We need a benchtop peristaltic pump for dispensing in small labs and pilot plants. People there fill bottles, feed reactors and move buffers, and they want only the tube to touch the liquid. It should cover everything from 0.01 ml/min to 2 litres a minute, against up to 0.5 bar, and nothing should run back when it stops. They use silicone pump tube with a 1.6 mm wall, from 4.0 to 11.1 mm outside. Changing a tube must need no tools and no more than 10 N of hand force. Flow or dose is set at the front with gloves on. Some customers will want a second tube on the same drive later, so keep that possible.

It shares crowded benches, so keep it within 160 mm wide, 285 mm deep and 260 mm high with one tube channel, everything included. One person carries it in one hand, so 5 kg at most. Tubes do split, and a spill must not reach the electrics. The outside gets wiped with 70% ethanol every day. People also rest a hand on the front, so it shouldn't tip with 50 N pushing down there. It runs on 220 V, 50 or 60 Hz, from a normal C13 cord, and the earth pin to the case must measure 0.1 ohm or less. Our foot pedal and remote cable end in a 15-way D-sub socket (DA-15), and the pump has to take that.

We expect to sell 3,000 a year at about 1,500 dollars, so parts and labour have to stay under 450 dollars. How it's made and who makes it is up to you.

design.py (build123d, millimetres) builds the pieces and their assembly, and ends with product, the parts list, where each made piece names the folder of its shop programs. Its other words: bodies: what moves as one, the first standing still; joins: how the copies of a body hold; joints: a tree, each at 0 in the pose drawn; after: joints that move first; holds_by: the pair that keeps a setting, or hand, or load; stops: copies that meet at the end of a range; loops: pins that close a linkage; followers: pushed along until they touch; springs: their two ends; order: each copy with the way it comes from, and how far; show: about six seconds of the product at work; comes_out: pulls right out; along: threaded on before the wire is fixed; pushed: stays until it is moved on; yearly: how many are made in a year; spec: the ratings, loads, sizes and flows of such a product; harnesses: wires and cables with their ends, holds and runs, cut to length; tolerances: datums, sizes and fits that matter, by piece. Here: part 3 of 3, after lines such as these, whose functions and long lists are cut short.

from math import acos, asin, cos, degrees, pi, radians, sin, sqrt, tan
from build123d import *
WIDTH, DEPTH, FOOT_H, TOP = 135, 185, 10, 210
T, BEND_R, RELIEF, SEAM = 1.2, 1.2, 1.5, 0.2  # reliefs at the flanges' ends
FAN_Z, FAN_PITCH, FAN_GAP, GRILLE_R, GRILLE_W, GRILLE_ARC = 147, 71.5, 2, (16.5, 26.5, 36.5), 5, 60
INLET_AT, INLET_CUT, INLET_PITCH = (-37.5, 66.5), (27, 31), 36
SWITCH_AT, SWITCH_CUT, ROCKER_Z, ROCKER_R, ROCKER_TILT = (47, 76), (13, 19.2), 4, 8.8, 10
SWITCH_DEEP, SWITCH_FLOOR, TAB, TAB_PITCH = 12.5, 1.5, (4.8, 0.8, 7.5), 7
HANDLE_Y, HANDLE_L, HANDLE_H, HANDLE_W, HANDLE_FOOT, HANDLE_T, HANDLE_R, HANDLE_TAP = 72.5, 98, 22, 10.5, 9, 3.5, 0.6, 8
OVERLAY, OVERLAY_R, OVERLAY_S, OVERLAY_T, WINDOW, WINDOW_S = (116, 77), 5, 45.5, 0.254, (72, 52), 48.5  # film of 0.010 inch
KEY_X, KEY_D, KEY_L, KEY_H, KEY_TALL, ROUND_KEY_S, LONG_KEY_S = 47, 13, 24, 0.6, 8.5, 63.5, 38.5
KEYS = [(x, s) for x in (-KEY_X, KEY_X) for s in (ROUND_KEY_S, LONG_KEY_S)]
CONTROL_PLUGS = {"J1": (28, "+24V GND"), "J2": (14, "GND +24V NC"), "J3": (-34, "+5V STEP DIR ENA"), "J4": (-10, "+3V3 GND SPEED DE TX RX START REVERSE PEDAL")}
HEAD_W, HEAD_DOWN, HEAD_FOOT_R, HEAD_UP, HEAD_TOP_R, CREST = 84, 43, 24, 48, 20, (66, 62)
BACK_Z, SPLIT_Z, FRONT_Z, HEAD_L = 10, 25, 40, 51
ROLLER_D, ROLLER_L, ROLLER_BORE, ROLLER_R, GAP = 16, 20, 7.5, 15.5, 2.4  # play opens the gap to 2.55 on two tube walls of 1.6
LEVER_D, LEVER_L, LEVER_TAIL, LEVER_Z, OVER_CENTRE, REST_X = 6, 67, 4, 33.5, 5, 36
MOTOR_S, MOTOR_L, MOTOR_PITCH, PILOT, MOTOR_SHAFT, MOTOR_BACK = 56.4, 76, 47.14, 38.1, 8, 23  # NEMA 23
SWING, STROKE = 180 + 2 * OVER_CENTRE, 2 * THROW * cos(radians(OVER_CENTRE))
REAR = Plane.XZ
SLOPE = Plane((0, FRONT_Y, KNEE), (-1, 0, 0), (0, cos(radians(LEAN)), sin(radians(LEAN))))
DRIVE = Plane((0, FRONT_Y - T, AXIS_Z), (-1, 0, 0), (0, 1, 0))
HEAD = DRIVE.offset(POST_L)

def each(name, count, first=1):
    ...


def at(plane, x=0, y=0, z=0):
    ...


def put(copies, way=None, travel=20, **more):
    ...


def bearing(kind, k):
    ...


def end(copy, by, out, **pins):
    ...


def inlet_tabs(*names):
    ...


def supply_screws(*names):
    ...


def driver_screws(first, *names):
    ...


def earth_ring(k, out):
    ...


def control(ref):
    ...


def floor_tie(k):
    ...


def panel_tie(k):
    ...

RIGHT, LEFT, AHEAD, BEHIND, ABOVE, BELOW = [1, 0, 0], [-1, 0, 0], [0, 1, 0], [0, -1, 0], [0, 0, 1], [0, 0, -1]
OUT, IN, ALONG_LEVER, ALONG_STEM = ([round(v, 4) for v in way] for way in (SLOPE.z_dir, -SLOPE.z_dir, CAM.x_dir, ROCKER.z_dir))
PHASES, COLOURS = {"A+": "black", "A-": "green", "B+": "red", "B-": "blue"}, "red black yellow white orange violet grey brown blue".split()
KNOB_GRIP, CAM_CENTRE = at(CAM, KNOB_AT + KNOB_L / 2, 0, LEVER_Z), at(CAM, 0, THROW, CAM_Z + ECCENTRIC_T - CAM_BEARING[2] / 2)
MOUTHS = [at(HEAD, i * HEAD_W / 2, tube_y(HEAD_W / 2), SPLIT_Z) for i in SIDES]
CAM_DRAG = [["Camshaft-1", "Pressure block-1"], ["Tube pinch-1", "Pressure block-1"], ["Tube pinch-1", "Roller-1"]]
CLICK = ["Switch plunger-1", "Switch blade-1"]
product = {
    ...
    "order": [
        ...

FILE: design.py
        *[{"group": f"roller {k}", "steps": [put(f"Roller pin-{k}"), put(bearing("Roller", 2 * k - 1), BEHIND), put(f"Roller-{k}", AHEAD, 30),
                                             put(bearing("Roller", 2 * k), AHEAD)]} for k in (1, 2, 3)],
        {"group": "rotor", "steps": [put("Rotor shaft-1"), put("Rotor disc-1", BEHIND, 30), *[put(f"@roller {k}", AHEAD, 40) for k in (1, 2, 3)], put("Rotor disc-2", AHEAD),
                                     put(bearing("Main", 1), BEHIND, 25), put(bearing("Main", 2), AHEAD)]},
        *[{"group": f"retainer {k}", "steps": [put(f"Retainer-{k}"), put(f"Retainer spring-{k}", BELOW)]} for k in (1, 2)],
        {"group": "eccentric", "steps": [put("Eccentric-1"), put(bearing("Cam", 1), AHEAD)]},
        {"group": "cam", "steps": [put("Camshaft-1"), put("@eccentric", BEHIND)]},
        {"group": "lever", "steps": [put("Lever-1"), put("Knob-1", ALONG_LEVER)]},
        {"group": "head", "steps": [
            put("Head back-1"), put("@rotor", AHEAD, 40), *[put(f"@retainer {k}", AHEAD, 30) for k in (1, 2)], put("Wave washer-1", AHEAD),
            put("Head front-1", AHEAD, 30), put(each("Tapping screw", 2), BEHIND, 40), put("Pressure block-1", ABOVE, 70),
            put("@cam", BEHIND, 45), put("@lever", ALONG_LEVER, 50)]},
        put("@head", AHEAD), put(each("Head screw", 2), AHEAD, 65),
        put(["Tube-1", "Tube pinch-1"], in_place="threaded"),  # laid in from the front with the head open
    ],
    "harnesses": [
        {"name": "Earth", "after": "Driver-1", "ends": {"inlet": inlet_tabs("PE"), "stud": earth_ring(1, AHEAD)},
         "runs": [["inlet", 75, "stud"]], "wires": [["PE", "inlet.PE", "stud.1", "0.75 mm2 green-yellow"]]},
        {"name": "Mains", "after": "Driver-1",
         "ends": {"inlet": inlet_tabs("L", "N"), "stud": earth_ring(2, RIGHT), "supply": supply_screws("L", "N", "PE"),
                  "switch": end("Switch terminals-1", "spade 4.8", AHEAD, feed=at(REAR, *SWITCH_AT, -SWITCH_DEEP - 1),
                                load=at(REAR, SWITCH_AT[0], SWITCH_AT[1] - TAB_PITCH, -SWITCH_DEEP - 1))},
         "holds": {"tie": floor_tie(0)},  # the sleeves hold back a spade that slips off
         "runs": [{"via": ["inlet", 105, [0, 42, 32], "tie"], "cover": "sleeve"}, ["stud", 24, "tie"],
                  {"via": ["tie", 85, [46, 42, 32], "switch"], "cover": "sleeve"}, {"via": ["tie", 100, [44, 52, 36], "supply"], "cover": "sleeve"}],
         "wires": [["L", "inlet.L", "switch.feed", "0.75 mm2 brown", 0.5], ["L switched", "switch.load", "supply.L", "0.75 mm2 brown", 0.5],
                   ["N", "inlet.N", "supply.N", "0.75 mm2 blue", 0.5], ["PE", "stud.1", "supply.PE", "0.75 mm2 green-yellow"]]},
        {"name": "Power", "after": "Driver-1", "ends": {"supply": supply_screws("GND", "V"), "driver": driver_screws(0, "V", "GND"), "board": control("J1")},
         "holds": {"tie": floor_tie(1), "leg": panel_tie(1)}, "runs": [["supply", 105, "tie", 110, "driver"], ["supply", 55, "leg", 85, "board"]],
         "wires": [["+24V", "supply.V", "driver.V", "AWG20 red", 2.5], ["GND", "supply.GND", "driver.GND", "AWG20 black", 2.5],
                   ["+24V", "supply.V", "board.1", "AWG24 red", 0.3], ["GND", "supply.GND", "board.2", "AWG24 black", 0.3]]},

        {"name": "Motor", "after": "Driver-1",
         "ends": {"motor": {"on": "Motor-1", "by": "lead", "at": at(DRIVE, 0, MOTOR_S / 2, 8 - MOTOR_BACK - MOTOR_L), "out": ABOVE, "row": AHEAD, "pitch": 1.8},
                  "driver": driver_screws(2, *PHASES)},
         "runs": [["motor", 70, "driver"]], "wires": [[net, f"motor.{k}", f"driver.{net}", f"AWG22 {colour}", 2.8] for k, (net, colour) in enumerate(PHASES.items(), 1)]},
        {"name": "Steps", "after": "Driver-1", "ends": {"board": control("J3"), "driver": driver_screws(8, *CONTROL_PLUGS["J3"][1].split())}, "runs": [["board", 75, "driver"]],
         "wires": [[net, f"board.{k}", f"driver.{net}", f"AWG26 {COLOURS[k - 1]}", 0.02] for k, net in enumerate(CONTROL_PLUGS["J3"][1].split(), 1)]},
        {"name": "Fan", "after": "Driver-1",
         "ends": {"fan": {"on": "Fan frame-1", "by": "lead", "at": at(REAR, 0, FAN_Z - 39, -T - FAN_GAP - 25), "out": AHEAD, "row": RIGHT, "pitch": 1.4}, "board": control("J2")},
         "runs": [["fan", 145, "board"]], "wires": [["GND", "fan.1", "board.1", "AWG26 black", 0.1], ["+24V", "fan.2", "board.2", "AWG26 red", 0.1]]},
        {"name": "Port", "after": "Driver-1", "ends": {"port": {"board": "Interface board-1", "ref": "J2"}, "board": control("J4")},
         "holds": {"leg": panel_tie(0)}, "runs": [{"via": ["port", 115, "leg", 125, "board"], "cover": "sleeve"}],
         "wires": [[net, f"port.{k}", f"board.{k}", f"AWG26 {COLOURS[k - 1]}", 0.05] for k, net in enumerate(CONTROL_PLUGS["J4"][1].split(), 1)]},
    ],
    "spec": {
        "size": [141, 256, 232], "grams": 4200, "volts": 220, "watts": 60, "rpm": 600, "bar": 1.4,  # the head's rating; silicone of size 18 is run at half of it
        "wetted": ["Tube-1"], "meets": ["water", "ethanol", "autoclave"], "mates": [["Head bracket-1", "NEMA 23"]],  # only the tube is autoclaved
        # With the head closed, one roller or two always shut this passage
        "flows": [{"of": "water", "bar": 1.4, "in": MOUTHS[0], "out": MOUTHS[1]}],
        # The rollers press the largest tube with about 100 N, reckoned from silicone of 4 MPa; the camshaft's friction is taken as 0.25
        "work": [{"drive": "lever", "by": "hand", "out": "block", "travel": round(STROKE, 1), "newtons": 125}],
        "loads": [{"on": "Handle-1", "newtons": 160, "way": ABOVE}, {"joint": "lever", "newtons": 40}, {"joint": "rotor", "newton_metres": 1.9},
                  {"joint": "block", "newtons": 175},  # the largest tube, pinched and at full pressure
                  {"on": "Head back-1", "newtons": 100, "way": BELOW, "at": at(HEAD, 0, CREST[1], BACK_Z)}],  # a hand that leans on the head
        "acts": [
            {"act": "lift", "mate": "bench", "grip": "Handle-1", "at": [0, HANDLE_Y, TOP + HANDLE_H - HANDLE_T / 2], "by": ["weight"], "curve": [[0, 0], [1, 41], [100, 41]], "source": "worked"},
            {"act": "plug in the mains cord", "mate": "IEC 60320 C13 connector", "grip": "Inlet-1", "at": at(REAR, *INLET_AT, 5), "hold": "Chassis-1",
             "by": ["bought contacts"], "curve": [[0, 0], [3, 10], [7, 30], [16, 25]], "source": "usual values"},
            {"act": "open the head", "joint": "lever", "from": 0, "to": SWING, "grip": "Knob-1", "at": KNOB_GRIP, "hold": "Chassis-1", "by": CAM_DRAG,
             "curve": [[0, 0], [1, 4.4], [OVER_CENTRE, 3.2], [18, -0.8], [30, -1.1], [60, -2], [80, -1.4], [100, 0.1], [SWING, -0.1]], "source": "worked"},
            {"act": "lay in the tube", "mate": "pump tube size 18", "grip": "Tube-1", "at": MOUTHS[0], "hold": "Chassis-1",
             "by": ["bending of the tube"], "curve": [[0, 0], [15, 1], [24, 3]], "source": "estimated"},
            {"act": "close the head on the tube", "joint": "lever", "from": SWING, "to": 0, "grip": "Knob-1", "at": KNOB_GRIP, "hold": "Chassis-1", "by": CAM_DRAG,
             "curve": [[SWING, 0.1], [100, -0.1], [80, 2.1], [60, 3], [30, 2.6], [18, 5], [OVER_CENTRE, 3], [0, 1.2]], "source": "worked"},
            {"act": "switch on", "joint": "rocker", "from": 20, "to": 0, "grip": "Switch rocker-1", "at": at(REAR, SWITCH_AT[0], SWITCH_AT[1] + 6, 7), "hold": "Chassis-1",
             "by": ["Switch spring-1", CLICK], "curve": [[20, 0], [19.5, 3], [15, 2], [10, 0.7], [5, -0.7], [1, -1.7], [0, 0]], "source": "worked"},
            {"act": "key press", "joint": "key 2", "from": 0, "to": 0.25, "grip": "Key button-2", "at": at(SLOPE, *KEYS[1], KEY_H + OVERLAY_T), "hold": "Chassis-1",
             "by": ["bought snap dome", "overlay"], "curve": [[0, 0.6], [0.15, 3.1], [0.22, 3], [0.25, 3.8]], "source": "worked"},
            {"act": "prise out the fuse drawer with a screwdriver", "joint": "drawer", "from": 0, "to": 16, "grip": "Fuse drawer-1", "hold": "Chassis-1",
             "at": at(REAR, INLET_AT[0], INLET_AT[1] + 5.9, 4.5), "by": ["bought catch and fuse clips"], "curve": [[0, 0], [1, 15], [3, 6], [8, 1], [16, 0]], "source": "estimated"}],
    },
    "show": [
        {"move": {"lever": SWING}, "seconds": 1.2}, {"move": {"lever": 0}, "seconds": 1.2}, {"light": True, "move": {"key 2": 0.25}, "seconds": 0.4},
        {"move": {"rotor": 1080, "fan": 3600, "key 2": 0, **{f"roller {k}": -1080 * (2 * ROLLER_R / ROLLER_D + 1) for k in (1, 2, 3)}}, "seconds": 3.2, "steady": True}],
}
